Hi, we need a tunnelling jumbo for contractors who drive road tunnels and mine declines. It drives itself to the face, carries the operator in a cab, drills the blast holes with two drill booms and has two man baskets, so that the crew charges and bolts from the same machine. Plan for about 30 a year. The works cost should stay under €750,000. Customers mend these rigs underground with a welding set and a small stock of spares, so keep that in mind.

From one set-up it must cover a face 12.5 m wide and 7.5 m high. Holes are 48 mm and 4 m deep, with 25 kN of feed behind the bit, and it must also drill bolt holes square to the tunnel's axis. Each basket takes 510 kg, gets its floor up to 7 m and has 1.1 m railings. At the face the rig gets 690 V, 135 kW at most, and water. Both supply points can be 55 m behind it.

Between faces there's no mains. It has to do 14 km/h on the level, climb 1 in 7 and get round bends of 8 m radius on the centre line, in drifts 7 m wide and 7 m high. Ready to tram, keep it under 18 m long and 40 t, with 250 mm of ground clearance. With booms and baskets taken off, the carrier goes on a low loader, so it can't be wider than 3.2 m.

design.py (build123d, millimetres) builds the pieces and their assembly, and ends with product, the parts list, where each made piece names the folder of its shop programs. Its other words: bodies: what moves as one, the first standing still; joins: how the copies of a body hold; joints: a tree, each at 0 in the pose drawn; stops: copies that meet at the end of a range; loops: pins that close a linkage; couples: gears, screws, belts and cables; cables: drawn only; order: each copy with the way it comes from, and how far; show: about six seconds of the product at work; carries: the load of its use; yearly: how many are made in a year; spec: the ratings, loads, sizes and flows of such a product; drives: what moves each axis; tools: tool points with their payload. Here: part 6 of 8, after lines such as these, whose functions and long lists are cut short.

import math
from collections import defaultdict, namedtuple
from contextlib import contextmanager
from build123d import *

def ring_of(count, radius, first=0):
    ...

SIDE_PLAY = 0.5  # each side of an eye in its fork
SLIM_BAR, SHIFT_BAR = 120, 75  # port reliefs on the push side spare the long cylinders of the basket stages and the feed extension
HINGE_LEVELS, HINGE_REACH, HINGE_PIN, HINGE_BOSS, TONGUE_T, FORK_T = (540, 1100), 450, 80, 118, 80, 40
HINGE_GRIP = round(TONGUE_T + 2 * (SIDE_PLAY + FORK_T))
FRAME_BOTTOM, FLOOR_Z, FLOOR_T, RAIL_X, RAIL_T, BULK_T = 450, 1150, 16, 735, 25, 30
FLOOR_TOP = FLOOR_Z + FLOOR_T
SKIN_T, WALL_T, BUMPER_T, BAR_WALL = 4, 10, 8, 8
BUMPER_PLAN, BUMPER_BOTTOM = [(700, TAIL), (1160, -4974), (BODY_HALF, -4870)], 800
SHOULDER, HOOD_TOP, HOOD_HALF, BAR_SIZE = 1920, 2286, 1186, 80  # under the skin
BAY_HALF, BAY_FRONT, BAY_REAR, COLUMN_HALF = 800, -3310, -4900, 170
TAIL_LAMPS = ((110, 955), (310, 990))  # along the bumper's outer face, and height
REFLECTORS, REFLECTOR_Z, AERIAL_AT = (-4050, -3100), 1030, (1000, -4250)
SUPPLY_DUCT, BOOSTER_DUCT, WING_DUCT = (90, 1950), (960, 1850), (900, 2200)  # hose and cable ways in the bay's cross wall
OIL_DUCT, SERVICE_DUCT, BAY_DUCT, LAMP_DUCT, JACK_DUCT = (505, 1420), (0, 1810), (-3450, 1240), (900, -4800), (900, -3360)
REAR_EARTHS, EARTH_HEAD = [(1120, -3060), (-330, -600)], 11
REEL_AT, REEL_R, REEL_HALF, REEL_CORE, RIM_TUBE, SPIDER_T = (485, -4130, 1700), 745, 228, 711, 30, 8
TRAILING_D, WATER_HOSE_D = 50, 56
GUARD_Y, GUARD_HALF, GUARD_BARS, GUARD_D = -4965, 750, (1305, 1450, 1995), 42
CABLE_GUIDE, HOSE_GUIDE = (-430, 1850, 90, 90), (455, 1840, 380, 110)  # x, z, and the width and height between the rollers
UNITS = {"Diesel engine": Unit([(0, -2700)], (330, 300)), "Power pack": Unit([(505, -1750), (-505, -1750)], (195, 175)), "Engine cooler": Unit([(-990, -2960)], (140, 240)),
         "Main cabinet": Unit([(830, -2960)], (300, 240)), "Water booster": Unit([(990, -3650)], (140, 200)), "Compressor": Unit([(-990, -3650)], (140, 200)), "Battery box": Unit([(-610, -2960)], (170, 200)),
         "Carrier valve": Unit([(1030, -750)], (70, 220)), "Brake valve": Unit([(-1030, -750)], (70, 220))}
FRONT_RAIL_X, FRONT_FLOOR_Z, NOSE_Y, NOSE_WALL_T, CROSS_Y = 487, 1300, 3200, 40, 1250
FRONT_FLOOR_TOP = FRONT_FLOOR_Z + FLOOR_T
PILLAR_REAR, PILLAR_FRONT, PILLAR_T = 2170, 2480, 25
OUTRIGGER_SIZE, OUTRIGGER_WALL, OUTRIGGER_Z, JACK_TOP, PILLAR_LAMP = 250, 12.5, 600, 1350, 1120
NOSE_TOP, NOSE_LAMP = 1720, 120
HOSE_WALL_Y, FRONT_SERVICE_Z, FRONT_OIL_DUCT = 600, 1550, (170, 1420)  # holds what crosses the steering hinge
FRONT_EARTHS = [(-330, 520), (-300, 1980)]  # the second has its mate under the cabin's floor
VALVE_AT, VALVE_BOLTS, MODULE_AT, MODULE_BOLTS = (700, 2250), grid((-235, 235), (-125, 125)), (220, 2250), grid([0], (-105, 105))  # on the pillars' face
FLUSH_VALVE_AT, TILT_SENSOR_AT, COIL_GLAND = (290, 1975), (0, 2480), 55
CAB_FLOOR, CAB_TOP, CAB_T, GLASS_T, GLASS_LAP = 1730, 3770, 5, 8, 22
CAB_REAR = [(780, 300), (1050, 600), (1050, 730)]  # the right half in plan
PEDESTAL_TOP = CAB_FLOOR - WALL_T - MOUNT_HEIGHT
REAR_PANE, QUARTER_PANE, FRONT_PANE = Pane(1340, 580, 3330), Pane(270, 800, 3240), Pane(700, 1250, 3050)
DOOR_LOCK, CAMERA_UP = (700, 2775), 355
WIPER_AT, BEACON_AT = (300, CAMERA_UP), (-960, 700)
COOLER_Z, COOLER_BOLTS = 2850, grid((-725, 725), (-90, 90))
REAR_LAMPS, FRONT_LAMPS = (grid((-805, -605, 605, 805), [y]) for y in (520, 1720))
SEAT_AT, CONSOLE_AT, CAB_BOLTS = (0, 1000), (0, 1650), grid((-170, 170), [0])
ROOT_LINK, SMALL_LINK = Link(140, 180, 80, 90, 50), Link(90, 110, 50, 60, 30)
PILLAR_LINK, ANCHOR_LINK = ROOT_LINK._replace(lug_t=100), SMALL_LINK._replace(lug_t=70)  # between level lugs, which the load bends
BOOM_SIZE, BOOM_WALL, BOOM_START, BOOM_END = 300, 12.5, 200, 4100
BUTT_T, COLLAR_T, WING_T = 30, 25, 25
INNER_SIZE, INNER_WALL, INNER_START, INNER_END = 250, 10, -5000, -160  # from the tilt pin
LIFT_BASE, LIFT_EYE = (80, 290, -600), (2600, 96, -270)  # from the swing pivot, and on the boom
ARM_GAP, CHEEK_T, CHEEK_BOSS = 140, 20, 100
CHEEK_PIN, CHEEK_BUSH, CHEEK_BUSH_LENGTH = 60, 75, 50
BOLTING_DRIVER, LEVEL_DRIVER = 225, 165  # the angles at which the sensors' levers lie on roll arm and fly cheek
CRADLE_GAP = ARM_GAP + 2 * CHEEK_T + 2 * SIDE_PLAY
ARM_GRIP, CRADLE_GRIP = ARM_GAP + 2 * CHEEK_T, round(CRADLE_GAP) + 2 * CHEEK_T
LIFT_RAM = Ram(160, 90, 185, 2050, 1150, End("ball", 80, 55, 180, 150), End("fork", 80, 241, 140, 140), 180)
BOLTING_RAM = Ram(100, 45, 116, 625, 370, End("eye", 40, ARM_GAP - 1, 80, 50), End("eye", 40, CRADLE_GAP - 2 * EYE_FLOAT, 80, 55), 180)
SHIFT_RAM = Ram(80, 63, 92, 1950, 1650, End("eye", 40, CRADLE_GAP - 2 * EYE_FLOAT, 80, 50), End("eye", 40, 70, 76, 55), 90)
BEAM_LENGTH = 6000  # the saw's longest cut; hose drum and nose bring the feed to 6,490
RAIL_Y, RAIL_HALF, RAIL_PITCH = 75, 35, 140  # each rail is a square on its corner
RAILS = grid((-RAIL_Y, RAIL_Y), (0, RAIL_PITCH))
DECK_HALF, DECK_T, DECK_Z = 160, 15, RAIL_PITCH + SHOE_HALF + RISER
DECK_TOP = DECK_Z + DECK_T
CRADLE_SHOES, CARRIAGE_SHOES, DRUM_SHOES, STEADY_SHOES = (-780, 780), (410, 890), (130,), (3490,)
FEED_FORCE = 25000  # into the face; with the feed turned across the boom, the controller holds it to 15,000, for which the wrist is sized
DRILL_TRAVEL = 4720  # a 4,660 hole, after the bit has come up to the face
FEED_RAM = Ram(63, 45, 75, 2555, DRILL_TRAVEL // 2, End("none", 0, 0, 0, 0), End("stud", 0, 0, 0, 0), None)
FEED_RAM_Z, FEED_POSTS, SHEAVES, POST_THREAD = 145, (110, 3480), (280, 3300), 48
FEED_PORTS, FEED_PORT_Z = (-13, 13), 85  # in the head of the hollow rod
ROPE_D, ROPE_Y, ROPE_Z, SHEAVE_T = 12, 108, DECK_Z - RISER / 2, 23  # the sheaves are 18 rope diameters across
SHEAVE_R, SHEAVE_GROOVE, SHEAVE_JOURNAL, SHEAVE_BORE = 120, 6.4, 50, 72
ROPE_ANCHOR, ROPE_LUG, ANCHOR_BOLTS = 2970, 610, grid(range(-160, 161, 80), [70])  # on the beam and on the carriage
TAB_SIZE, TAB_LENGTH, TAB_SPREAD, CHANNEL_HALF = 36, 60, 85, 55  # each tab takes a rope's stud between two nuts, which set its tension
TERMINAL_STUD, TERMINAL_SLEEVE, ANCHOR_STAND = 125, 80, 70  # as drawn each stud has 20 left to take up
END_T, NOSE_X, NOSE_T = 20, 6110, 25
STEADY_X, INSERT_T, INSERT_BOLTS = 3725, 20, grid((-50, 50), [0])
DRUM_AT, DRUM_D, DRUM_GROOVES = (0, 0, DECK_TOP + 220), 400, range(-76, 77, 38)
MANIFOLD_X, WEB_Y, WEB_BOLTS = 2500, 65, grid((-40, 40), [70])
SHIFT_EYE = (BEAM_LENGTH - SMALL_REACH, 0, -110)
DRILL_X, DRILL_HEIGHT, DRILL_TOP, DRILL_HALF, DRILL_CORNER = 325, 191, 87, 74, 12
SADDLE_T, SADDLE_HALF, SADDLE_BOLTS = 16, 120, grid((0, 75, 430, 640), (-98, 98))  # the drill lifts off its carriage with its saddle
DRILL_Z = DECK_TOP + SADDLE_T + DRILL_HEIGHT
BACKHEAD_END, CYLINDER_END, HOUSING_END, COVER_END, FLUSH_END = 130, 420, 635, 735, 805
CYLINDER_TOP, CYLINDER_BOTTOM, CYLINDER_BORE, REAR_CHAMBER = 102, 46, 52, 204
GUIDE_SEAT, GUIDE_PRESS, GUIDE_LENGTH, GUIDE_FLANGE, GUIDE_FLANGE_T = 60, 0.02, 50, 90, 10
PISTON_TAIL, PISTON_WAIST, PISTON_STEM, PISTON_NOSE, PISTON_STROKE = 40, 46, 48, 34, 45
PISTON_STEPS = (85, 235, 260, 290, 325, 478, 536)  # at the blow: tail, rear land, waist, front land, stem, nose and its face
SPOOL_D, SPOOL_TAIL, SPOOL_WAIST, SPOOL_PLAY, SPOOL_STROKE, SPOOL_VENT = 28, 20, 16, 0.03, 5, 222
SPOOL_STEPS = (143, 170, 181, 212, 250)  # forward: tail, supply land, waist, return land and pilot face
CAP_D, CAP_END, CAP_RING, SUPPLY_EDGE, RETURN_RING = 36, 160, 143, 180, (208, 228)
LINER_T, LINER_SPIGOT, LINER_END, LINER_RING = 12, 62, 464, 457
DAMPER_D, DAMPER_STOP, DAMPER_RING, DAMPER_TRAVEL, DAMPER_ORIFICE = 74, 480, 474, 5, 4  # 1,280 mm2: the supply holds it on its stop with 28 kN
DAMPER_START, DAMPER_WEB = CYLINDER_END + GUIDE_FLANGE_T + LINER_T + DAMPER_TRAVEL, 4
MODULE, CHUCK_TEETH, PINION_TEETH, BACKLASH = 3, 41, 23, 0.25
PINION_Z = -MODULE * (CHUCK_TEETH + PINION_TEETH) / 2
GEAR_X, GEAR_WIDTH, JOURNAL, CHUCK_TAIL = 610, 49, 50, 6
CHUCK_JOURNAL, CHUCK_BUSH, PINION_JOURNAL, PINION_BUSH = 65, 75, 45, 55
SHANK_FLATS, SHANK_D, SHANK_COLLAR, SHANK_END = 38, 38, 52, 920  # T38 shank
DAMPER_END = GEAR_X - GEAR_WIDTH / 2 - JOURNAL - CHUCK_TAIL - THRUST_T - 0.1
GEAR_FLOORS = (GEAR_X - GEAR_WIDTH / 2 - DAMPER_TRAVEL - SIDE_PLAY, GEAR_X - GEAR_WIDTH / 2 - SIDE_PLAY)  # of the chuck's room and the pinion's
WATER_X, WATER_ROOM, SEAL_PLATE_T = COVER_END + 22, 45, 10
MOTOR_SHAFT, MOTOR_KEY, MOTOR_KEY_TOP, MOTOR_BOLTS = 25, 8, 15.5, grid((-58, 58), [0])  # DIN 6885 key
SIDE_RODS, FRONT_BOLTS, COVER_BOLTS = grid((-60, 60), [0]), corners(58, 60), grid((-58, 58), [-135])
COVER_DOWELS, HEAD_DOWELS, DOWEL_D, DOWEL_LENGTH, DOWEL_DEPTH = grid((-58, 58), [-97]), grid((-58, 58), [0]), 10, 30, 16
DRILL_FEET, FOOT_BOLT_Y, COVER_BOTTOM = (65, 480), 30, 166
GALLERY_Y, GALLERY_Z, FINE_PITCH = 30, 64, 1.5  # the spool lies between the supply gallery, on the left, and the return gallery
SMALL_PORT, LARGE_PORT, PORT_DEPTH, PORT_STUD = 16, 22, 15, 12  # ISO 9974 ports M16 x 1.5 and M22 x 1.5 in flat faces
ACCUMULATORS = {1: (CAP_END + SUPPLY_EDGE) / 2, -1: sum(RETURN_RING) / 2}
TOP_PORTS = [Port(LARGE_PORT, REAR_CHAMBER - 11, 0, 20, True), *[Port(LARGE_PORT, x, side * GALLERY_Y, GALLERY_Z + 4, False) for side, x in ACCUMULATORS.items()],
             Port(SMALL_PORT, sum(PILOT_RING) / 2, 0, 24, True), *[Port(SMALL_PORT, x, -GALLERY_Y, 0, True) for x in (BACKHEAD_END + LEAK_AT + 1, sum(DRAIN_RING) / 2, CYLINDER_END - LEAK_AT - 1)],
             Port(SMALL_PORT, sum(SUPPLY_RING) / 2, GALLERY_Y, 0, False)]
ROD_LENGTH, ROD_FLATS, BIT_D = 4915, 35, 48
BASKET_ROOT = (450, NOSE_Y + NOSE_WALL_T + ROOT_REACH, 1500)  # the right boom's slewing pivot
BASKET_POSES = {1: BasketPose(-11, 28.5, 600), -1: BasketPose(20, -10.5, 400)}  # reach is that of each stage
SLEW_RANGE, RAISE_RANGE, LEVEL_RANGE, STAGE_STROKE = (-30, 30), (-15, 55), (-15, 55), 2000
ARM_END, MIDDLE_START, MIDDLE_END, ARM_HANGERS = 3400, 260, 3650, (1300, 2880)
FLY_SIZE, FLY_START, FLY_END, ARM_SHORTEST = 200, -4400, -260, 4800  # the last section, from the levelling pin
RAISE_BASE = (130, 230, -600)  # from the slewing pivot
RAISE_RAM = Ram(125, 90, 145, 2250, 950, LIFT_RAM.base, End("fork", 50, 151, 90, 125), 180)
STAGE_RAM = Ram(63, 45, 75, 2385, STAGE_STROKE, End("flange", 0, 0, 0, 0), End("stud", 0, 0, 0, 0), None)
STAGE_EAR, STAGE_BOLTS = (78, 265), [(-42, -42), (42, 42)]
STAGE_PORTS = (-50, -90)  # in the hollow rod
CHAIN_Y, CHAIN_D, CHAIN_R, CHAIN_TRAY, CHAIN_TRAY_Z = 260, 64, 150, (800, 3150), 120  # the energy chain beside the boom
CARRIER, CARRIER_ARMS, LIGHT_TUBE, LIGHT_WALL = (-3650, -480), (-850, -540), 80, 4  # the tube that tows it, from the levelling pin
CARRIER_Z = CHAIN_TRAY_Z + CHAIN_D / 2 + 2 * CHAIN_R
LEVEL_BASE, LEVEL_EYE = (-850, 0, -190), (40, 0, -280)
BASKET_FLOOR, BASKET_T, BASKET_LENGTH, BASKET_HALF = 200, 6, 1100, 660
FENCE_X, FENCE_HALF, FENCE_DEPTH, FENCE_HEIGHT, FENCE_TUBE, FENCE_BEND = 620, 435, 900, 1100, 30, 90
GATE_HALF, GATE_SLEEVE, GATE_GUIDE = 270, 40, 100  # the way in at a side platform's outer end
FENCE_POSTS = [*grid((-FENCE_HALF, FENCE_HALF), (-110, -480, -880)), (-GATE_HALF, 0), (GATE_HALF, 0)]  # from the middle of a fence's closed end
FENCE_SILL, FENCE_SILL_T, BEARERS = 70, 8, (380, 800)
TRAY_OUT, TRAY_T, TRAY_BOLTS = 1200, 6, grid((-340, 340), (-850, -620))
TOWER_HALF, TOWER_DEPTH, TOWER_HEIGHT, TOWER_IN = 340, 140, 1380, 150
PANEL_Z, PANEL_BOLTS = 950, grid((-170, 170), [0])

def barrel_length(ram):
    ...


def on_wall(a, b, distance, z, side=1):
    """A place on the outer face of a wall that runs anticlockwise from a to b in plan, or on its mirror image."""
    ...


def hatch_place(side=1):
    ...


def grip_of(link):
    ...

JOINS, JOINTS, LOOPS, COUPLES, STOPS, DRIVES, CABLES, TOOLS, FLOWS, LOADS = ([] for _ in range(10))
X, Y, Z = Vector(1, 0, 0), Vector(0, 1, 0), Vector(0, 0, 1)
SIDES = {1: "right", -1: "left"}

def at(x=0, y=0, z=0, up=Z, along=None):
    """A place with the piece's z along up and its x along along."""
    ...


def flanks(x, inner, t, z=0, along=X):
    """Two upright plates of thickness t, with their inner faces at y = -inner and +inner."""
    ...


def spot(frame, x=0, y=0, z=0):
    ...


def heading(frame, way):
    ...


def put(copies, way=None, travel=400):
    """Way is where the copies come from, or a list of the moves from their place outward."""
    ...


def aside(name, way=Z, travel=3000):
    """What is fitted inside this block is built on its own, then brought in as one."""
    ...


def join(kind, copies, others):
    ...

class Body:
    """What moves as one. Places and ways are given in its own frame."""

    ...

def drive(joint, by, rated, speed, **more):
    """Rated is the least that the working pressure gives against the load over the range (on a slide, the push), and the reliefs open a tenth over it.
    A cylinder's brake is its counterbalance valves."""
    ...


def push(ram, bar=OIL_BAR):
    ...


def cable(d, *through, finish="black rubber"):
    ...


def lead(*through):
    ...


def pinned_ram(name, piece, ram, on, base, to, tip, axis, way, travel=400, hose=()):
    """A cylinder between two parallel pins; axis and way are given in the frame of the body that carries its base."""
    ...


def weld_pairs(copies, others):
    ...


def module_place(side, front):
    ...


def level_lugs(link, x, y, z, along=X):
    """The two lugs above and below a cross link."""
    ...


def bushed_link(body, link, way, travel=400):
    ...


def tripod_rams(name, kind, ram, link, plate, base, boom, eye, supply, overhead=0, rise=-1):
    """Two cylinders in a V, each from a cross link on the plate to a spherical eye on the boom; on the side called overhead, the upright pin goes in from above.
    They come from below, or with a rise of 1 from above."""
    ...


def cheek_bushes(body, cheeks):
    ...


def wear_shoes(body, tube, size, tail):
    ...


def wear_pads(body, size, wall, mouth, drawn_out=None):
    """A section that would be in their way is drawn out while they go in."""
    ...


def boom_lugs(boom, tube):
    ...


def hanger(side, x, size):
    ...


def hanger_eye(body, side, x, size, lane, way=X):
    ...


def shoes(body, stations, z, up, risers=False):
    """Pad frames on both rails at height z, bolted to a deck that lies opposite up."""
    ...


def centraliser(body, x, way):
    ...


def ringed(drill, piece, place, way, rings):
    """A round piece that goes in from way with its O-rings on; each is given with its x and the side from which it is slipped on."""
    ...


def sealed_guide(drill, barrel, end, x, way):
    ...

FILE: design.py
def dowels(drill, x, places, holder):
    drill.screw("Drill dowel", [at(x - DOWEL_DEPTH, y, z, X) for y, z in places], press=holder)


def rope_ends(body, piece, plate, x, y):
    """The studs of the pull rope and the return rope, each locked in a tab by two nuts."""
    for way in (X, -X):
        tab = at(x + way.X * TAB_SPREAD, y, ROPE_Z)
        body.fit(piece, tab, way, 60, weld=plate)
        with aside(f"{body.name} rope end {way.X:+.0f}", heading(body.frame, way), TERMINAL_STUD):
            body.fit("Rope terminal", tab * at(way.X * ANCHOR_STAND, up=way))
            body.fit("Nut M20", tab * at(way.X * TAB_LENGTH / 2, up=way), -way, TERMINAL_STUD)
        body.screw("Nut M20", [tab * at(-way.X * TAB_LENGTH / 2, up=-way)], 28)


def rock_drill(name, carriage):
    drill = carriage.moved(at(DRILL_X, 0, DRILL_Z))
    chuck, piston = Body(f"{name} chuck", drill.frame), Body(f"{name} piston", drill.frame)
    pinion, spool = Body(f"{name} pinion", drill.frame * Pos(0, 0, PINION_Z)), Body(f"{name} spool", drill.frame * Pos(0, 0, GALLERY_Z))
    damper = Body(f"{name} damper", drill.frame)
    seats = ((0, f"Bush {CHUCK_JOURNAL}x{CHUCK_BUSH}x{JOURNAL}"), (PINION_Z, f"Bush {PINION_JOURNAL}x{PINION_BUSH}x{JOURNAL}"))
    with aside(f"{name} rock drill", heading(drill.frame, Z), 400):
        housing = drill.fit("Gear housing")
        for (z, piece), floor in zip(seats, GEAR_FLOORS):
            drill.screw(piece, [at(floor - JOURNAL / 2, 0, z, X)], press=housing)
        dowels(drill, HOUSING_END, COVER_DOWELS, housing)
        wheel = chuck.fit("Chuck gear", at(GEAR_X, up=X, along=Z), X)
        driver = pinion.fit("Drill pinion", at(GEAR_X, up=X, along=Z), X)
        motor = [drill.copy("Rotation motor", at(CYLINDER_END, 0, PINION_Z, -X, -Y)), pinion.copy("Rotation motor shaft", at(CYLINDER_END, up=-X, along=Z))]
        put(motor, heading(drill.frame, -X))
        drill.screw("Bolt M12x35", [at(CYLINDER_END - 15, y, PINION_Z, -X) for y, _ in MOTOR_BOLTS])
        shank = chuck.fit("Shank adapter", at(up=X, along=Z), X)
        with aside(f"{name} gear cover", heading(drill.frame, X), 400):
            cover = drill.fit("Gear cover")
            for z, piece in seats:
                drill.screw(piece, [at(HOUSING_END + JOURNAL / 2, 0, z, -X)], press=cover)
            dowels(drill, COVER_END, HEAD_DOWELS, cover)
        with aside(f"{name} flushing head", heading(drill.frame, X), 400):
            drill.fit("Flushing head")
            drill.fit("Flushing seal", at(COVER_END, up=X), -X, 20)
            drill.fit("Flushing seal", at(FLUSH_END, up=-X), X, 20)
        drill.screw("Seal plate", [at(FLUSH_END, up=X)])
        drill.screw("Bolt M16x200", [at(FLUSH_END + SEAL_PLATE_T, y, z, X) for y, z in FRONT_BOLTS])
        drill.screw("Bolt M16x120", [at(COVER_END, y, z, X) for y, z in COVER_BOLTS])
        with aside(damper.name, heading(drill.frame, -X), 400):
            cushion = damper.fit("Damper piston", at(up=X))
            damper.fit("Damper O-ring", at(DAMPER_RING, up=X), X, GUIDE_LENGTH)
            damper.fit("Thrust bearing", at(DAMPER_END, up=X), X, press=cushion)
        liner = ringed(drill, "Damper liner", at(up=X), -X, [("Liner O-ring", CYLINDER_END + GUIDE_FLANGE_T + LINER_T / 2, -X), ("Spigot O-ring", LINER_RING, X)])
        with aside(f"{name} hammer", heading(drill.frame, -X), 400):
            barrel = drill.fit("Percussion cylinder")
            drill.screw("Small port plug", [at(x, s * GALLERY_Y, GALLERY_Z, way) for x, way in ((BACKHEAD_END, -X), (CYLINDER_END, X)) for s in SIDES])
            for piece, d in (("Small port plug", SMALL_PORT), ("Large port plug", LARGE_PORT)):
                drill.screw(piece, [at(port.x, port.y, CYLINDER_TOP) for port in TOP_PORTS if port.plugged and port.thread == d])
            valve = spool.fit("Spool valve", at(up=X), -X)
            cap = ringed(drill.moved(at(z=GALLERY_Z)), "Spool cap", at(up=X), -X, [("Cap O-ring", CAP_RING, -X)])
            join("press", cap, barrel)
            sealed_guide(drill, barrel, "Front", CYLINDER_END, X)
            hammer = piston.fit("Hammer piston", at(up=X), -X, 500)
            sealed_guide(drill, barrel, "Rear", BACKHEAD_END, -X)
            drill.fit("Front piston seal", at(CYLINDER_END + GUIDE_FLANGE_T, up=-X), X, 100)
            drill.fit("Rear piston seal", at(BACKHEAD_END - GUIDE_FLANGE_T, up=X), -X, 100)
        backhead = drill.fit("Drill backhead", way=-X)
        drill.screw("Side rod", [at(-30, y, z, -X) for y, z in SIDE_RODS], 500)
        drill.screw("Nut M16", [at(0, y, z, -X) for y, z in SIDE_RODS])
        drill.screw("Accumulator", [at(x, s * DRILL_HALF, GALLERY_Z, Y * s) for s, x in ACCUMULATORS.items()])
        drill.fit("Drill saddle", at(z=-DRILL_HEIGHT - SADDLE_T), -Z)
        drill.screw("Bolt M16x40", [at(x, s * FOOT_BOLT_Y, -DRILL_HEIGHT - SADDLE_T, -Z) for x in DRILL_FEET for s in SIDES])
    drill.screw("Bolt M12x30", [at(x, y, -DRILL_HEIGHT) for x, y in SADDLE_BOLTS], 350)
    damper.joint("slide", damper.name, carriage, (DAMPER_STOP, 0, 0), X, (-DAMPER_TRAVEL, 0), holds_by="load")  # the supply holds it forward, and the rock's recoil drives it back
    STOPS.extend([{"joint": damper.name, "at": 0, "between": cushion + housing}, {"joint": damper.name, "at": -DAMPER_TRAVEL, "between": cushion + liner}])
    rotation = chuck.hinge(f"{name} drill rotation", carriage, X, centre=(GEAR_X, 0, 0))
    COUPLES.append({"follows": pinion.hinge(f"{name} rotation motor", carriage, X, centre=(GEAR_X, 0, 0)), "drive": rotation, "ratio": -CHUCK_TEETH / PINION_TEETH, "between": driver + wheel})
    drive(rotation, motor, 625, 1500, brake=False)
    drive(piston.slide(f"{name} percussion", carriage, (-PISTON_STROKE, 0), centre=(PISTON_STEPS[1], 0, 0)), barrel + hammer, 12100, 10500, brake=False)  # 300 J over 30 mm, 67 times a second
    STOPS.extend({"joint": f"{name} percussion", "at": x, "between": hammer + other} for x, other in ((0, shank), (-PISTON_STROKE, backhead)))
    spool.joint("slide", spool.name, carriage, (SPOOL_STEPS[3], 0, 0), X, (-SPOOL_STROKE, 0), holds_by="load")  # the pilot oil moves it
    STOPS.extend([{"joint": spool.name, "at": 0, "between": valve + barrel}, {"joint": spool.name, "at": -SPOOL_STROKE, "between": valve + cap}])
    tee = TOP_PORTS[-1]
    FLOWS.append({"of": "oil", "bar": 220, "in": tuple(spot(drill.frame, ACCUMULATORS[1], GALLERY_Y, CYLINDER_TOP - 5)), "out": tuple(spot(drill.frame, tee.x, tee.y, CYLINDER_TOP - 5)), "bore": 12})
    FLOWS.append({"of": "water", "bar": 15, "in": tuple(spot(drill.frame, WATER_X, 0, DRILL_TOP - 5)), "out": tuple(spot(drill.frame, SHANK_END + ROD_LENGTH + 10)), "bore": 5})
    cable(12, *drill.run((tee.x, tee.y, CYLINDER_TOP, Z), (tee.x + 58, tee.y / 2, CYLINDER_TOP + 50, X), (DAMPER_START - DAMPER_TRAVEL / 2, 0, DRILL_TOP, -Z)), finish="zinc steel")  # supply to the damper
    return chuck


def rope_sheave(name, runner, x):
    """An idler: it runs free on a journal of the feed cylinder's barrel."""
    sheave = Body(name, runner.frame * Pos(x, 0, ROPE_Z))
    with aside(name, heading(runner.frame, Z), 400):
        wheel = sheave.fit("Rope sheave")
        rings = [sheave.copy("Sheave bearing outer ring"), runner.copy("Sheave bearing inner ring", Pos(x, 0, ROPE_Z))]
        put(rings, heading(runner.frame, Z), 50)
        join("press", rings[:1], wheel)
    runner.fit(f"Circlip {SHEAVE_JOURNAL}", at(x, 0, ROPE_Z + SHEAVE_T / 2 + SIDE_PLAY + 0.05))
    sheave.hinge(name, runner, -Z)

def feed(side, beam):
    name = SIDES[side]
    runner, carriage = Body(f"{name} feed barrel", beam.frame), Body(f"{name} carriage", beam.frame)
    back = heading(beam.frame, -X)
    travel = carriage.slide(f"{name} drill travel", beam, (0, DRILL_TRAVEL), centre=(ROPE_LUG, 0, RAIL_PITCH))
    with aside(beam.name, -back, 5000):
        beam.fit("Feed beam")
        for x, way in ((0, -X), (BEAM_LENGTH / 2, X)):
            beam.fit("Rail strip", [at(x, y, z, Z * (y / RAIL_Y)) * Rot(-45, 0, 0) for y, z in RAILS], way, BEAM_LENGTH / 2 + 10)
        ram = [runner.copy("Feed cylinder barrel", at(FEED_RAM.closed, 0, FEED_RAM_Z, Z, -X)), beam.copy("Feed cylinder rod", at(0, 0, FEED_RAM_Z, Z, -X))]
        put(ram, heading(beam.frame, Z))
        with aside(f"{name} rope anchor", heading(beam.frame, Z), 200):
            rope_ends(beam, "Rope tab", beam.fit("Rope anchor", at(ROPE_ANCHOR, DECK_T - CHANNEL_HALF, 0, -Y)), ROPE_ANCHOR, -ROPE_Y)
        beam.screw("Bolt M12x25", [at(ROPE_ANCHOR + x, -WEB_Y, z, -Y) for x, z in ANCHOR_BOLTS])
        rope_sheave(f"{name} return sheave", runner, SHEAVES[0])
        with aside(carriage.name, -back, BEAM_LENGTH):
            slide = carriage.fit("Carriage deck", at(z=DECK_Z))
            rope_ends(carriage, "Rope lug", slide, ROPE_LUG, ROPE_Y)
            shoes(carriage, CARRIAGE_SHOES, RAIL_PITCH, -Z, risers=True)
            chuck = rock_drill(name, carriage)
        rope_sheave(f"{name} pull sheave", runner, SHEAVES[1])
        with aside(f"{name} steady", -back, 3000):
            steady = runner.fit("Steady deck", at(z=DECK_Z))
            runner.fit("Steady post", at(STEADY_X, up=X), weld=steady)
            shoes(runner, STEADY_SHOES, RAIL_PITCH, -Z, risers=True)
            centraliser(runner, STEADY_X, -X)
        with aside(f"{name} drum slide", back, 400):
            runner.fit("Drum cheek", flanks(0, 98.5, 12), weld=runner.fit("Drum deck", at(z=DECK_Z)))
            shoes(runner, DRUM_SHOES, RAIL_PITCH, -Z, risers=True)
        runner.screw("Bolt M16x40", [at(x + u, 0, DECK_TOP) for x in FEED_POSTS for u in (-25, 25)], 60)
        drum = Body(f"{name} hose drum", beam.frame * Pos(DRUM_AT))
        drum.fit("Hose drum", at(up=Y))
        drum.hinge(drum.name, runner, Y)  # an idler
        runner.pin(40, CRADLE_GRIP, DRUM_AT)
        with aside(f"{name} nose", -back, 300):
            rib = beam.fit("Nose rib", at(0, NOSE_T / 2, 0, -Y), X, weld=(plate := beam.fit("Beam front plate", at(BEAM_LENGTH, up=X))))
            beam.fit("Nose plate", at(NOSE_X, up=X), X, weld=rib)
            beam.fit("Small lug", flanks(SHIFT_EYE[0], SHIFT_RAM.tip.width / 2 + SIDE_PLAY, CHEEK_T, SHIFT_EYE[2], -X), -X, weld=plate)
        beam.screw("Bolt M16x50", [at(BEAM_LENGTH + END_T, y, z, X) for y, z in RAILS])
        centraliser(beam, NOSE_X + NOSE_T, X)
        beam.screw("Face pad", [at(NOSE_X + NOSE_T, 0, 230, X)])
    beam.fit("Beam rear plate", at(-END_T, up=X), -X)
    beam.screw("Bolt M16x50", [at(-END_T, y, z, -X) for y, z in RAILS])
    beam.screw("Nut M24", [at(-END_T, 0, FEED_RAM_Z, -X)])
    beam.screw("Hose manifold", [at(MANIFOLD_X, -side * WEB_Y, WEB_BOLTS[0][1], Y * -side)])
    beam.screw("Bolt M10x25", [at(MANIFOLD_X + x, -side * (WEB_Y + 15), z, Y * -side) for x, z in WEB_BOLTS], 60)
    beam.pin(40, round(SHIFT_RAM.tip.width + 2 * (SIDE_PLAY + CHEEK_T)), SHIFT_EYE)
    chuck.screw("Rod coupling", [at(SHANK_END, up=X)])
    chuck.screw("Drill rod", [at(SHANK_END, up=X)], ROD_LENGTH + 100)
    bit = chuck.screw("Button bit", [at(SHANK_END + ROD_LENGTH, up=X)])
    TOOLS.append({"on": bit[0], "at": tuple(spot(chuck.frame, SHANK_END + ROD_LENGTH + 68)), "payload_kg": 0})  # it carries nothing: its load is the feed's push
    LOADS.append({"on": bit[0], "newtons": FEED_FORCE, "way": tuple(back)})
    drive(travel, ram, FEED_FORCE, 500)
    STOPS.append({"joint": travel, "at": DRILL_TRAVEL, "between": slide + steady})
    COUPLES.append({"follows": runner.slide(f"{name} feed cylinder", beam, (0, FEED_RAM.stroke), centre=(FEED_POSTS[0], 0, FEED_RAM_Z)), "drive": travel, "ratio": 0.5, "cable": True})
    for x, way in zip(SHEAVES, (-1, 1)):  # the return rope and the pull rope, each from the beam round a sheave to the carriage
        cable(ROPE_D, beam.point(ROPE_ANCHOR + way * (TAB_SPREAD + ANCHOR_STAND + TERMINAL_SLEEVE), -ROPE_Y, ROPE_Z, X * way),
              *[runner.point(x + way * u, v, ROPE_Z, Y * u - X * way * v) for u, v in ring_of(12, ROPE_Y, -90)[:7]],
              carriage.point(ROPE_LUG + way * (TAB_SPREAD + ANCHOR_STAND + TERMINAL_SLEEVE), ROPE_Y, ROPE_Z, X * -way), finish="steel")
    for d, y, web, z in ((18, FEED_PORTS[0], 85, 80), (18, FEED_PORTS[1], 85, 60), (8, 0, 100, 70)):  # along the beam's flank to the feed cylinder: feed, return and the sensor's lead
        cable(d, *beam.run((MANIFOLD_X - 50, -side * 185, z, -X), (MANIFOLD_X - 400, -side * web, z, -X), (300, -side * web, z, -X), (-END_T - 20, -side * (web + 55), z, -X),
                           (-130, -side * 70, z, Y * side), (-END_T - 20, y, FEED_PORT_Z - 16 * (not y), X), (0, y, FEED_PORT_Z - 16 * (not y), X)))
    r, hub, drill = DRUM_D / 2 - 12, DRUM_AT[2], carriage.moved(at(DRILL_X, 0, DRILL_Z))
    oil = {s: [(x - 110, s * GALLERY_Y, CYLINDER_TOP + 105, X), (x, s * GALLERY_Y, CYLINDER_TOP, -Z)] for s, x in ACCUMULATORS.items()}
    hoses = [(28, [(100, -side * 150, 170, X), (330, -side * 175, 20, -Z), (290, -side * 30, PINION_Z - 42, Y * side)]),  # rotation, a twin hose
             (28, oil[-side]),  # percussion supply and return lie either side of the water
             (24, [(WATER_X - 110, 0, 200, X), (WATER_X, 0, DRILL_TOP, -Z)]),
             (28, oil[side]),
             (12, [(200, side * 76, 200, X), (GEAR_X - 90, side * 55, 150, X), (GEAR_X, 0, DRILL_TOP, -Z)])]  # air with oil mist
    for k, (d, end) in enumerate(hoses):  # from the manifold round the drum to the drill
        y, lane, z = -side * DRUM_GROOVES[-1 - k], -side * (262 - 19 * k), 105 - 60 * (k % 2)
        cable(d, beam.point(MANIFOLD_X - 50, lane, z, -X), beam.point(1800, lane, hub - r - 18 * (k % 2), -X), runner.point(420, lane, hub - r - 18 * (k % 2), -X), runner.point(140, y, hub - r, -X),
              *[runner.point(-v, y, hub - u, Z * v - X * u) for u, v in ring_of(8, r)[:5]], runner.point(120, y, hub + r, X), *drill.run(*end))
    return beam


def basket_lugs(nose, plate):
    """What a basket boom and its two cylinders hang on."""
    nose.fit("Pillar lug", level_lugs(PILLAR_LINK, 0, 0, 0), X, weld=plate)
    nose.fit("Raise lug", [place for s in SIDES for place in level_lugs(ANCHOR_LINK, RAISE_BASE[0], s * RAISE_BASE[1], RAISE_BASE[2])], X, weld=plate)


def fence(body, floor, toe_board="Toe board", gate=None):
    """A railing round three sides; the body's frame stands on the floor in the middle of the closed end.
    A gate is a bar that slides up two posts and drops back onto the knee rails by its weight."""
    sill = body.fit("Fence sill", weld=floor)
    posts = body.fit("Fence post", [at(x, y) for x, y in FENCE_POSTS], weld=sill)
    body.fit(toe_board, way=Y, travel=1000, weld=floor + posts)
    knee = at(z=FENCE_HEIGHT / 2)
    rails = body.fit("Gate rail", [knee, knee * Rot(0, 180, 0)], Z, 1100) if gate else body.fit("Knee rail", knee, Z, 1100) * 2
    weld_pairs([rails[x > 0] for x, _ in FENCE_POSTS], posts)
    if gate:
        rest = FENCE_HEIGHT / 2 + math.sqrt((FENCE_TUBE / 2) ** 2 - (FENCE_TUBE - GATE_SLEEVE / 2) ** 2)
        bar, lift = Body(gate, body.frame * Pos(0, 0, rest)), round(FENCE_HEIGHT - FENCE_TUBE - GATE_GUIDE - rest, 1)
        with aside(gate, heading(body.frame, Z), 600):
            sleeves = bar.fit("Drop bar sleeve", [at(s * GATE_HALF) for s in SIDES], weld=bar.fit("Drop bar", at(z=GATE_GUIDE / 2, up=X)))
    top = body.fit("Top rail", at(z=FENCE_HEIGHT - FENCE_TUBE / 2), Z, 600, weld=posts)
    for side in SIDES:
        for rail, half, z in ((top[0], FENCE_HALF, FENCE_HEIGHT - FENCE_TUBE / 2), (rails[side > 0], FENCE_HALF - FENCE_TUBE, FENCE_HEIGHT / 2)):
            body.screw("Rail plug", [at(side * half, -FENCE_DEPTH, z, -Y)], 20, press=[rail])
    if gate:
        bar.joint("slide", gate, body, (0, 0, GATE_GUIDE / 2), Z, (0, lift), holds_by="hand")
        STOPS.extend([{"joint": gate, "at": 0, "between": [sleeves[0], rails[1]]}, {"joint": gate, "at": lift, "between": sleeves[:1] + top}])


def stage_ram(outer, inner, face, ear, out):
    """A telescope cylinder from the collar at face on one section to the collar of the next."""
    y, z = ear * STAGE_EAR[0], STAGE_EAR[1]
    base = face - barrel_length(STAGE_RAM)
    rod = Body(inner.name, outer.frame * Pos(base + STAGE_RAM.closed + out, y, z))
    parts = [outer.copy("Stage cylinder barrel", at(base, y, z)), rod.copy("Stage cylinder rod")]
    put(parts, heading(outer.frame, -X), 1200)
    outer.screw("Bolt M16x40", [at(face - 20, y + u, z + v, -X) for u, v in STAGE_BOLTS], 60)
    rod.screw("Nut M24", [at(COLLAR_T, up=X)], 60)
    return parts


def basket_hoses(side, carrier, nose, boom, middle, fly, basket):
    """The bundle runs out under the tray, back along it in an energy chain, round the chain's rolling bend and forward through the carrier.
    The bend travels half as far as the basket, so that the chain takes up both stages' strokes."""
    y, low, bend = side * CHAIN_Y, CHAIN_TRAY_Z + CHAIN_D / 2, CHAIN_TRAY[0] + CHAIN_R + 50
    over_nose, fixed, towed = carrier.point(side * 300, NOSE_Y + 150, 2050, Y), boom.point(CHAIN_TRAY[1], y, low, -X), fly.point(CARRIER[0], y, CARRIER_Z, X)
    root, mouth = boom.point(500, y, 0, X - Z * 0.3), fly.point(CARRIER[1], y, CARRIER_Z, X)
    slack = carrier.run((side * 600, 2830, 2070, -Z), (side * 530, 2990, 1880, Y - X * side * 0.6))  # for slew and lift
    cable(45, carrier.point(side * 600, PILLAR_FRONT + 190, VALVE_AT[1], Y), *slack, over_nose, root, *[hanger_eye(boom, -side, x, BOOM_SIZE, 0) for x in ARM_HANGERS],
          *boom.run((CHAIN_TRAY[1], y, low - 280, X), (CHAIN_TRAY[1] + 140, y, low - 140, Z)), fixed)
    cable(CHAIN_D, fixed, *middle.run((bend, y, low, -X), (bend - CHAIN_R, y, low + CHAIN_R, Z), (bend, y, CARRIER_Z, X)), towed, finish="black plastic")  # the chain is drawn round
    cable(45, towed, mouth, fly.point(CARRIER[1] + 180, y, CARRIER_Z + 200, Z), *basket.run((-520, y, 1250, Z), (-300, side * TOWER_IN, 1400, X - Z * 0.5), (20, side * TOWER_IN, BASKET_FLOOR + BASKET_T + PANEL_Z, X)))
    ear, high = STAGE_EAR
    cable(20, root, *boom.run((720, side * 190, 200, X + Z - Y * side), (ARM_END - 40 - barrel_length(STAGE_RAM), ear, high, X)))  # first stage, with its sensor's lead
    port = 2 * MIDDLE_END - ARM_END - 40 - ARM_SHORTEST + STAGE_PORTS[0]
    cable(20, mouth, *fly.run((CARRIER[1] + 110, y / 2, CARRIER_Z, Y * -side), (CARRIER[1] - 150, -ear, CARRIER_Z, -X), (port + 100, -ear, CARRIER_Z, -X), (port, -ear, high + STAGE_RAM.rod / 2, -Z)))  # second stage, likewise
    lead(nose.sensor_tip(grip_of(PILLAR_LINK), Z, -X), over_nose)
    lead(boom.sensor_tip(grip_of(ROOT_LINK), Y * -side, X), *boom.run((130, -side * 160, 130, Z), (230, 0, 220, Y * side), (400, y, 130, X - Z)), root)
    lead(basket.sensor_tip(CRADLE_GRIP, Y * -side, Z), *basket.run((-50, -side * 150, 130, Z), (-60, 0, 900, Z), (20, side * TOWER_IN, BASKET_FLOOR + BASKET_T + PANEL_Z, X)))


def basket_boom(side, carrier):
    pose, name = BASKET_POSES[side], f"{SIDES[side]} basket"
    nose = carrier.moved(at(side * BASKET_ROOT[0], *BASKET_ROOT[1:], Z, Y))
    link = Body(f"{name} link", nose.frame * Rot(0, 0, pose.slew))
    boom = Body(f"{name} boom", link.frame * Pos(ROOT_LINK.offset, 0, 0) * Rot(0, -pose.lift, 0))
    middle = Body(f"{name} middle section", boom.frame * Pos(pose.reach, 0, 0))
    fly = Body(f"{name} fly section", middle.frame * Pos(ARM_SHORTEST + pose.reach, 0, 0))
    basket = Body(name, fly.frame * Rot(0, pose.lift, 0))

    bushed_link(link, ROOT_LINK, Y)
    nose.pivot(ROOT_LINK.pin, grip_of(PILLAR_LINK), (0, 0, 0), Z)
    nose.sensor(grip_of(PILLAR_LINK), Z, -X, link, ROOT_LINK.size, X)
    rams = tripod_rams(f"{name} lift", "Raise", RAISE_RAM, ANCHOR_LINK, nose, RAISE_BASE, boom, LIFT_EYE, [boom.point(1900, side * 260, -100, X - Z), boom.point(2330, side * 220, -480, Y * -side)], rise=1)
    with aside(boom.name, Z, 600):
        tube = boom.fit("Basket boom tube")
        boom.fit("Outer collar", at(ARM_END - 40, up=X), X, weld=tube)
        boom_lugs(boom, tube)
        boom.fit("Hose hanger", [hanger(-side, x, BOOM_SIZE) for x in ARM_HANGERS], Y * side, weld=tube)
        boom.fit("Chain tray", at(sum(CHAIN_TRAY) / 2, along=X * side), Y * side, weld=tube)
        with aside(middle.name, heading(boom.frame, X), 3000):
            sleeve = middle.fit("Middle tube")
            middle.fit("Middle collar", at(MIDDLE_END - 40, up=X), X, weld=sleeve)
            with aside(fly.name, heading(boom.frame, X), 3000):
                tube = fly.fit("Fly tube")
                fly.fit("Fly collar", at(2 * MIDDLE_END - ARM_END - 40 - ARM_SHORTEST, up=X), X, 900, weld=tube)
                butt = fly.fit("Fly butt", at(FLY_END, up=X), X, weld=tube)
                cheeks = fly.fit("Fly cheek", flanks(0, ARM_GAP / 2, CHEEK_T), X, weld=butt)
                fly.fit("Level lug", flanks(LEVEL_BASE[0], ARM_GAP / 2, CHEEK_T, LEVEL_BASE[2]), -Z, weld=tube)
                arms = fly.fit("Carrier arm", [at(x, along=X * side) for x in CARRIER_ARMS], Y * side, weld=tube)
                tow = fly.fit("Chain carrier", at(0, side * CHAIN_Y, CARRIER_Z), weld=arms)
                cheek_bushes(fly, cheeks)
                fly.screw("Carrier bush", [at(x, side * CHAIN_Y, CARRIER_Z, way) for x, way in zip(CARRIER, (-X, X))], 40, press=tow)
                wear_shoes(fly, tube, FLY_SIZE, FLY_START)
            wear_pads(middle, INNER_SIZE, BOOM_WALL, MIDDLE_END)
            wear_shoes(middle, sleeve, INNER_SIZE, MIDDLE_START)
        wear_pads(boom, BOOM_SIZE, BOOM_WALL, ARM_END)
        first = stage_ram(boom, middle, ARM_END - 40, 1, pose.reach)
        second = stage_ram(middle, fly, MIDDLE_END - 40, -1, pose.reach)
    boom.pivot(ROOT_LINK.pin, grip_of(ROOT_LINK), (0, 0, 0), Y * -side, -X)
    boom.sensor(grip_of(ROOT_LINK), Y * -side, X, link, ROOT_LINK.size, -X)
    boom.pivot(LIFT_RAM.base.pin, BOOM_SIZE + 2 * WING_T, (LIFT_EYE[0], 0, LIFT_EYE[2]), Y * -side)
    with aside(name, heading(fly.frame, X), 500):
        floor = basket.fit("Basket floor")
        bearers = basket.fit("Basket bearer", [at(x, 0, BASKET_FLOOR - LIGHT_TUBE / 2) for x in BEARERS], -Z, weld=floor)
        basket.fit("Basket cheek", flanks(0, CRADLE_GAP / 2, CHEEK_T), -Z, weld=floor + bearers)
        top = basket.moved(at(z=BASKET_FLOOR + BASKET_T))
        top.fit("Basket tower", at(0, side * TOWER_IN), weld=floor)
        fence(top.moved(at(FENCE_X, side * (BASKET_HALF - 30), 0, Z, X * side)), floor)
        tray = top.moved(at(FENCE_X, -side * TRAY_OUT, 0, Z, X * -side))
        with aside(f"{name} side platform", heading(basket.frame, Y * -side), 600):
            fence(tray.moved(at(z=TRAY_T)), tray.fit("Side platform"), "Platform toe board", f"{name} gate")
        for u, v in TRAY_BOLTS:
            tray.fit("Bolt M12x30", at(u, v, TRAY_T), [Z * 40, X * -u, Z * TOWER_HEIGHT])
        tray.screw("Nut M12", [at(u, v, -BASKET_T, -Z) for u, v in TRAY_BOLTS], 20)
        panel = at(20 + SKIN_T, side * TOWER_IN, PANEL_Z, X)
        top.fit("Basket panel", panel, Z, 700)
        top.through_bolts(8, 20, 6 + SKIN_T, [panel * Pos(u, v, 6) for u, v in PANEL_BOLTS])
    basket.pivot(CHEEK_PIN, CRADLE_GRIP, (0, 0, 0), Y * -side)
    basket.sensor(CRADLE_GRIP, Y * -side, Z, fly, ARM_GRIP, X.rotate(Axis.Y, -LEVEL_DRIVER))
    level = pinned_ram(f"{name} levelling", "Bolting cylinder", BOLTING_RAM, fly, LEVEL_BASE, basket, LEVEL_EYE, Y, -Z, 200,
                       (Y * side, *fly.run((CARRIER[1], side * CHAIN_Y, CARRIER_Z, X), (CARRIER[1] + 120, side * CHAIN_Y, 200, -Z), (-560, side * 230, -190, -X))))
    fly.pin(40, ARM_GRIP, LEVEL_BASE)
    basket.pin(40, CRADLE_GRIP, LEVEL_EYE)

    drive(link.hinge(f"{name} slew", carrier, Z, SLEW_RANGE, pose.slew), rams[0], 34000, 6, **{"with": f"{name} lift"})
    drive(boom.hinge(f"{name} lift", link, -Y, RAISE_RANGE, pose.lift), rams[1], 149000, 5, **{"with": f"{name} slew"})
    drive(middle.slide(f"{name} first stage", boom, (0, STAGE_STROKE), pose.reach), first, push(STAGE_RAM, SLIM_BAR), 150)
    drive(fly.slide(f"{name} second stage", middle, (0, STAGE_STROKE), pose.reach), second, push(STAGE_RAM, SLIM_BAR), 150)
    drive(basket.hinge(f"{name} level", fly, Y, LEVEL_RANGE, pose.lift), level, 30000, 5)
    TOOLS.append({"on": floor[0], "at": tuple(spot(top.frame, FENCE_X)), "payload_kg": 510})
    basket_hoses(side, carrier, nose, boom, middle, fly, basket)


def power_cables(rear):
    """690 V from the tunnel's switchboard over the reel to the cabinet, and on to the four motors; each cable has its earth core."""
    x, z, guide = CABLE_GUIDE[0], CABLE_GUIDE[1], GUARD_Y - 80
    cable(TRAILING_D, *rear.run((x, -4400, 2170, -Y - Z * 0.55), (x, guide, z, -Y), (-560, -5400, 1300, -Z - X * 0.3 - Y * 0.3), (-1000, -5900, 260, -Z - X * 0.55 - Y),
                        (-1310, -7150, 25, -Y - X * 0.25), (-1700, -8050, 25, -X - Y), (-3200, -8950, 25, -X - Y * 0.6)), finish="#d8b511 rubber")
    cable(40, *rear.run((-100, REEL_AT[1] + 42, REEL_AT[2] + 40, Y), (SUPPLY_DUCT[0], BAY_FRONT, SUPPLY_DUCT[1], Y), (250, -3160, 1950, X), (560, -3160, 1950, X)))
    cable(32, *rear.run((700, -2670, 1900, Y), (560, -1950, 1900, Y), (505, -1660, 1685, -Z)))
    cable(32, *rear.run((640, -2670, 2000, Y), (0, -2000, 2000, Y * 0.5 - X), (-505, -1660, 1685, -Z)))
    cable(18, *rear.run((BOOSTER_DUCT[0] + 25, -3250, BOOSTER_DUCT[1], -Y), (990, -3630, 1770, -Y)))
    cable(16, *rear.run((560, -3200, 2120, -X), (-760, -3200, 2180, -X), (-WING_DUCT[0], BAY_FRONT, WING_DUCT[1] - 25, -Y), (-990, -3750, 1630, -Z)))


def earth_straps(rear, front):
    """From the cabinet's earth bar to the rear frame, across the steering hinge, and across the cabin's isolators."""
    (a, b), (c, d), duct = REAR_EARTHS, FRONT_EARTHS, (42 - OIL_DUCT[0], -HINGE_REACH, OIL_DUCT[1] - 25)
    low, high = FLOOR_TOP + EARTH_HEAD, FRONT_FLOOR_TOP + EARTH_HEAD
    for run in (rear.run((a[0] - 30, a[1] + 60, FLOOR_TOP + 70, X - Y), (*a, low, -Z)),
                [*rear.run((*b, low, Z), (duct[0], duct[1] - 60, duct[2], Y), (*duct, Y)), *front.run((-440, 20, 1010, Y), (c[0], HINGE_REACH - 30, 1350, Y), (*c, high, Y - Z * 0.5))],
                front.run((*d, high, Z + X), (d[0] + 50, d[1], 1520, Z), (*d, CAB_FLOOR - WALL_T - EARTH_HEAD, Z - X))):
        cable(10, *run, finish="#7fa52a rubber")


def from_console(front, x, y, lane):
    """Down from the console's fuse panel, and forward through the pillar's hose way."""
    return front.run(*[(x, CONSOLE_AT[1] + y, z, -Z) for z in (CAB_FLOOR, PEDESTAL_TOP - 20)], (lane / 2, 1900, 1560, Y + X * lane / 500), (lane, PILLAR_REAR, 1620, Y), (lane, PILLAR_FRONT, 1680, Y))


def control_cables(rear, front):
    """24 V, the CAN bus and the stop circuit."""
    for y in (-2850, -2800):
        cable(14, *rear.run((-475, y, 1500, X), (-230, y, 1500, X)))  # plus and minus, to starter and alternator
    cable(20, *rear.run((-610, -3150, 1645, Z), (-400, -3220, 2060, X), (560, -3220, 2060, X)))  # battery to cabinet
    valve_x, valve_y = UNITS["Carrier valve"].places[0]
    cable(12, *rear.run((560, -2750, 1780, -X), (150, -2750, 1740, -X)))  # engine: CAN, and the stop relay's feed to the fuel shut-off
    cable(12, *rear.run((600, -2670, 1800, Y), (300, -2100, 1850, Y - X * 0.6), (100, -1600, 1726, -Z)))  # gearbox solenoids: neutral without current
    cable(12, *rear.run((1000, -2670, 1780, Y), (valve_x + 100, -1400, 1720, Y), (valve_x + 100, valve_y - 125, FLOOR_TOP + 190, -Z)))  # carrier valve
    cable(12, *rear.run((840, -2670, 2130, Y), (0, -2150, 2110, Y * 0.4 - X), (-valve_x, -1400, 1720, Y), (-valve_x, valve_y - 135, FLOOR_TOP + 230, -Z)))  # brake valve, through the stop relay
    lead(*rear.run((-100, REEL_AT[1] + 42, REEL_AT[2] - 20, Y), (SUPPLY_DUCT[0], BAY_FRONT, SUPPLY_DUCT[1] - 40, Y), (250, -3160, 1910, X), (560, -3160, 1910, X)))  # end-of-cable switch
    lead(*rear.run(*[(BOOSTER_DUCT[0], y, BOOSTER_DUCT[1] + 40, -Y) for y in (-3250, BAY_FRONT)], (AERIAL_AT[0], -4050, 2050, Z - Y * 2), (*AERIAL_AT, HOOD_TOP + SKIN_T - 26, Z)))
    cable(22, *rear.run((780, -2670, 2080, Y), (600, -2100, 2080, Y - X * 0.5), (0, -1300, SERVICE_DUCT[1] + 35, Y), (0, -HINGE_REACH, SERVICE_DUCT[1] + 35, Y)),
          *front.run((0, 300, 1600, Y), (0, HOSE_WALL_Y, FRONT_SERVICE_Z + 35, Y), (0, 1450, 1570, Y), (0, CONSOLE_AT[1] - 12, PEDESTAL_TOP, Z), (0, CONSOLE_AT[1] - 12, CAB_FLOOR, Z)))  # cabinet to console
    lead(front.moved(at(z=HINGE_LEVELS[1])).sensor_tip(HINGE_GRIP, Z, Y),
         *front.run((36, HOSE_WALL_Y, FRONT_SERVICE_Z + 22, Y), (25, 1450, 1570, Y), *[(25, CONSOLE_AT[1] - 8, z, Z) for z in (PEDESTAL_TOP - 20, CAB_FLOOR)]))  # steering angle
    lead(*rear.run((BOOSTER_DUCT[0] - 25, -3250, BOOSTER_DUCT[1] + 15, -Y), (BOOSTER_DUCT[0] - 25, BAY_FRONT, BOOSTER_DUCT[1] + 15, -Y), (840, -3600, 1900, -Y), (840, -4300, 1860, -Y)),
          rear.moved(hatch_place()).point(-55, 170, SKIN_T - 26, Z))  # stop button
    for side in SIDES:
        start = [(BOOSTER_DUCT[0] - 25, y, BOOSTER_DUCT[1] - 15, -Y) for y in (-3250, BAY_FRONT)] if side > 0 else [(560, -3235, 2150, -X), (-780, -3235, 2220, -X), (30 - WING_DUCT[0], BAY_FRONT, WING_DUCT[1] + 20, -Y)]
        lamps = [rear.moved(on_wall(*BUMPER_PLAN[:2], *lamp, side)) for lamp in TAIL_LAMPS]
        lead(*rear.run(*start, (side * 840, -3600, 1860, -Y), (side * 840, -4300, 1820, -Y), (side * LAMP_DUCT[0], LAMP_DUCT[1], FLOOR_Z, -Z)), lamps[0].point(0, 0, -12, Z))
        lead(lamps[0].point(0, 0, -12, -Z), lamps[0].point(side * 100, 0, -60, X * side), lamps[1].point(0, 0, -12, Z))
        box = module_place(side, front)
        cable(9, *front.run((side * 15, CONSOLE_AT[1] + 18, CAB_FLOOR, -Z), (side * 15, CONSOLE_AT[1] + 18, PEDESTAL_TOP - 20, -Z), (side * 30, 1900, 1590, Y), (side * 30, PILLAR_FRONT, 1720, Y + Z * 0.5),
                            (side * 30, PILLAR_FRONT + 60, 2100, Z)), *box.run((-112, 0, 30, X), (-88, 0, 30, X), (-52, 28, 22, X + Y)))
        cable(9, *box.run((52, 28, 22, X - Y), (88, 0, 30, X), (112, 0, 30, X), (220, 0, 45, X)))
        pillar, roof, chain = (side * 1015, 1560), CAB_TOP - 8, [(side * x, y) for x, y in (FRONT_LAMPS[3], FRONT_LAMPS[2], *REAR_LAMPS[2:])]
        lead(*front.run((side * 110, CONSOLE_AT[1], CAB_FLOOR + 60, X * side), (side * 900, 1570, CAB_FLOOR + 20, X * side), (*pillar, CAB_FLOOR + 150, Z), (*pillar, CAB_TOP - 150, Z),
                        (*chain[0], roof, X * -side)))
        for here, there in zip(chain, chain[1:]):  # from roof lamp to roof lamp
            lead(*front.run(*[(*p, roof, Vector(there) - Vector(here)) for p in (here, there)]))
        out, face, gland = X * side, PILLAR_FRONT + 30, side * (MODULE_AT[0] + COIL_GLAND)
        lead(*front.run((gland, face, MODULE_AT[1] - 40, -Z), (gland, face, MODULE_AT[1] - 95, -Z), (side * FLUSH_VALVE_AT[0], face, FLUSH_VALVE_AT[1] + 80, -Z)))  # water, air and mist coils
        lead(*front.run((gland, face, MODULE_AT[1] + 40, Z), (gland, face, MODULE_AT[1] + 95, Z), (gland + side * 70, face, MODULE_AT[1] + 150, out), (side * (VALVE_AT[0] - 260), face + 15, VALVE_AT[1] + 80, out)))  # percussion enable
        cable(10, *from_console(front, side * 28, 5, side * 230), *front.run((side * 420, face + 90, 1900, Z), (side * (VALVE_AT[0] - 245), face + 60, VALVE_AT[1] - 100, Z)))  # the valve bank's own supply
        lead(*from_console(front, side * 18, -28, side * 260), *front.run((side * 450, face, 1900, Z), (side * 520, face, 2040, out), (side * 950, face, 2050, out), (side * 1280, face, 2470, out + Z),
             (side * 1330, PILLAR_FRONT - 50, 2520, Z - Y), (side * 1320, PILLAR_FRONT - 70, 2700, Z), (side * 1390, PILLAR_FRONT - 70, 3560, Z), (side * (PILLAR_LAMP + 80), (PILLAR_REAR + PILLAR_FRONT) / 2, 3790, -out)))
        lead(*from_console(front, side * 5, 32, side * 290), *front.run((side * 270, NOSE_Y - 80, NOSE_TOP + 70, Y), (side * (NOSE_LAMP + 80), NOSE_Y + NOSE_WALL_T / 2, NOSE_TOP + 90, -out)))
    lead(*front.run((TILT_SENSOR_AT[0] + 35, PILLAR_FRONT + 16, TILT_SENSOR_AT[1], X), (VALVE_AT[0] - 215, PILLAR_FRONT + 45, VALVE_AT[1] + 100, -Z)))
    lead(*front.run((*REAR_LAMPS[0], CAB_TOP - 8, Y - X), (*BEACON_AT, CAB_TOP - 8, Y - X)))
    lead(*front.run((*REAR_LAMPS[2], CAB_TOP - 8, -X - Y), (WIPER_AT[0], CAB_REAR[0][1], REAR_PANE.z + WIPER_AT[1], -Y)))
    lead(*front.run((605, REAR_LAMPS[0][1], CAB_TOP - 8, -X), (0, 400, REAR_PANE.z + CAMERA_UP, -Y), (0, CAB_REAR[0][1], REAR_PANE.z + CAMERA_UP, -Y)))
    cable(14, *front.run((110, CONSOLE_AT[1] - 40, CAB_FLOOR + 60, X), (700, 1000, CAB_FLOOR + 10, -Y), (600, 370, 2000, Z), (600, 370, COOLER_Z - 80, Z), (600, CAB_REAR[0][1], COOLER_Z, -Y)))


def from_carrier_valve(side, lane):
    """Up from a section of the carrier valve, and back over the wheel arch of that side."""
    x, y = UNITS["Carrier valve"].places[0]
    port, z = (x + 20 + 25 * side, y - 125 + 50 * lane, FLOOR_TOP + 260, Z), 1790 + 35 * lane
    if side > 0:
        return [port, (930, -1300, z, -Y)]
    return [port, (800, -1330, z, -Y - X), (0, -1480 - 35 * lane, 1750, -X), (-760, -1800, z, -Y)]
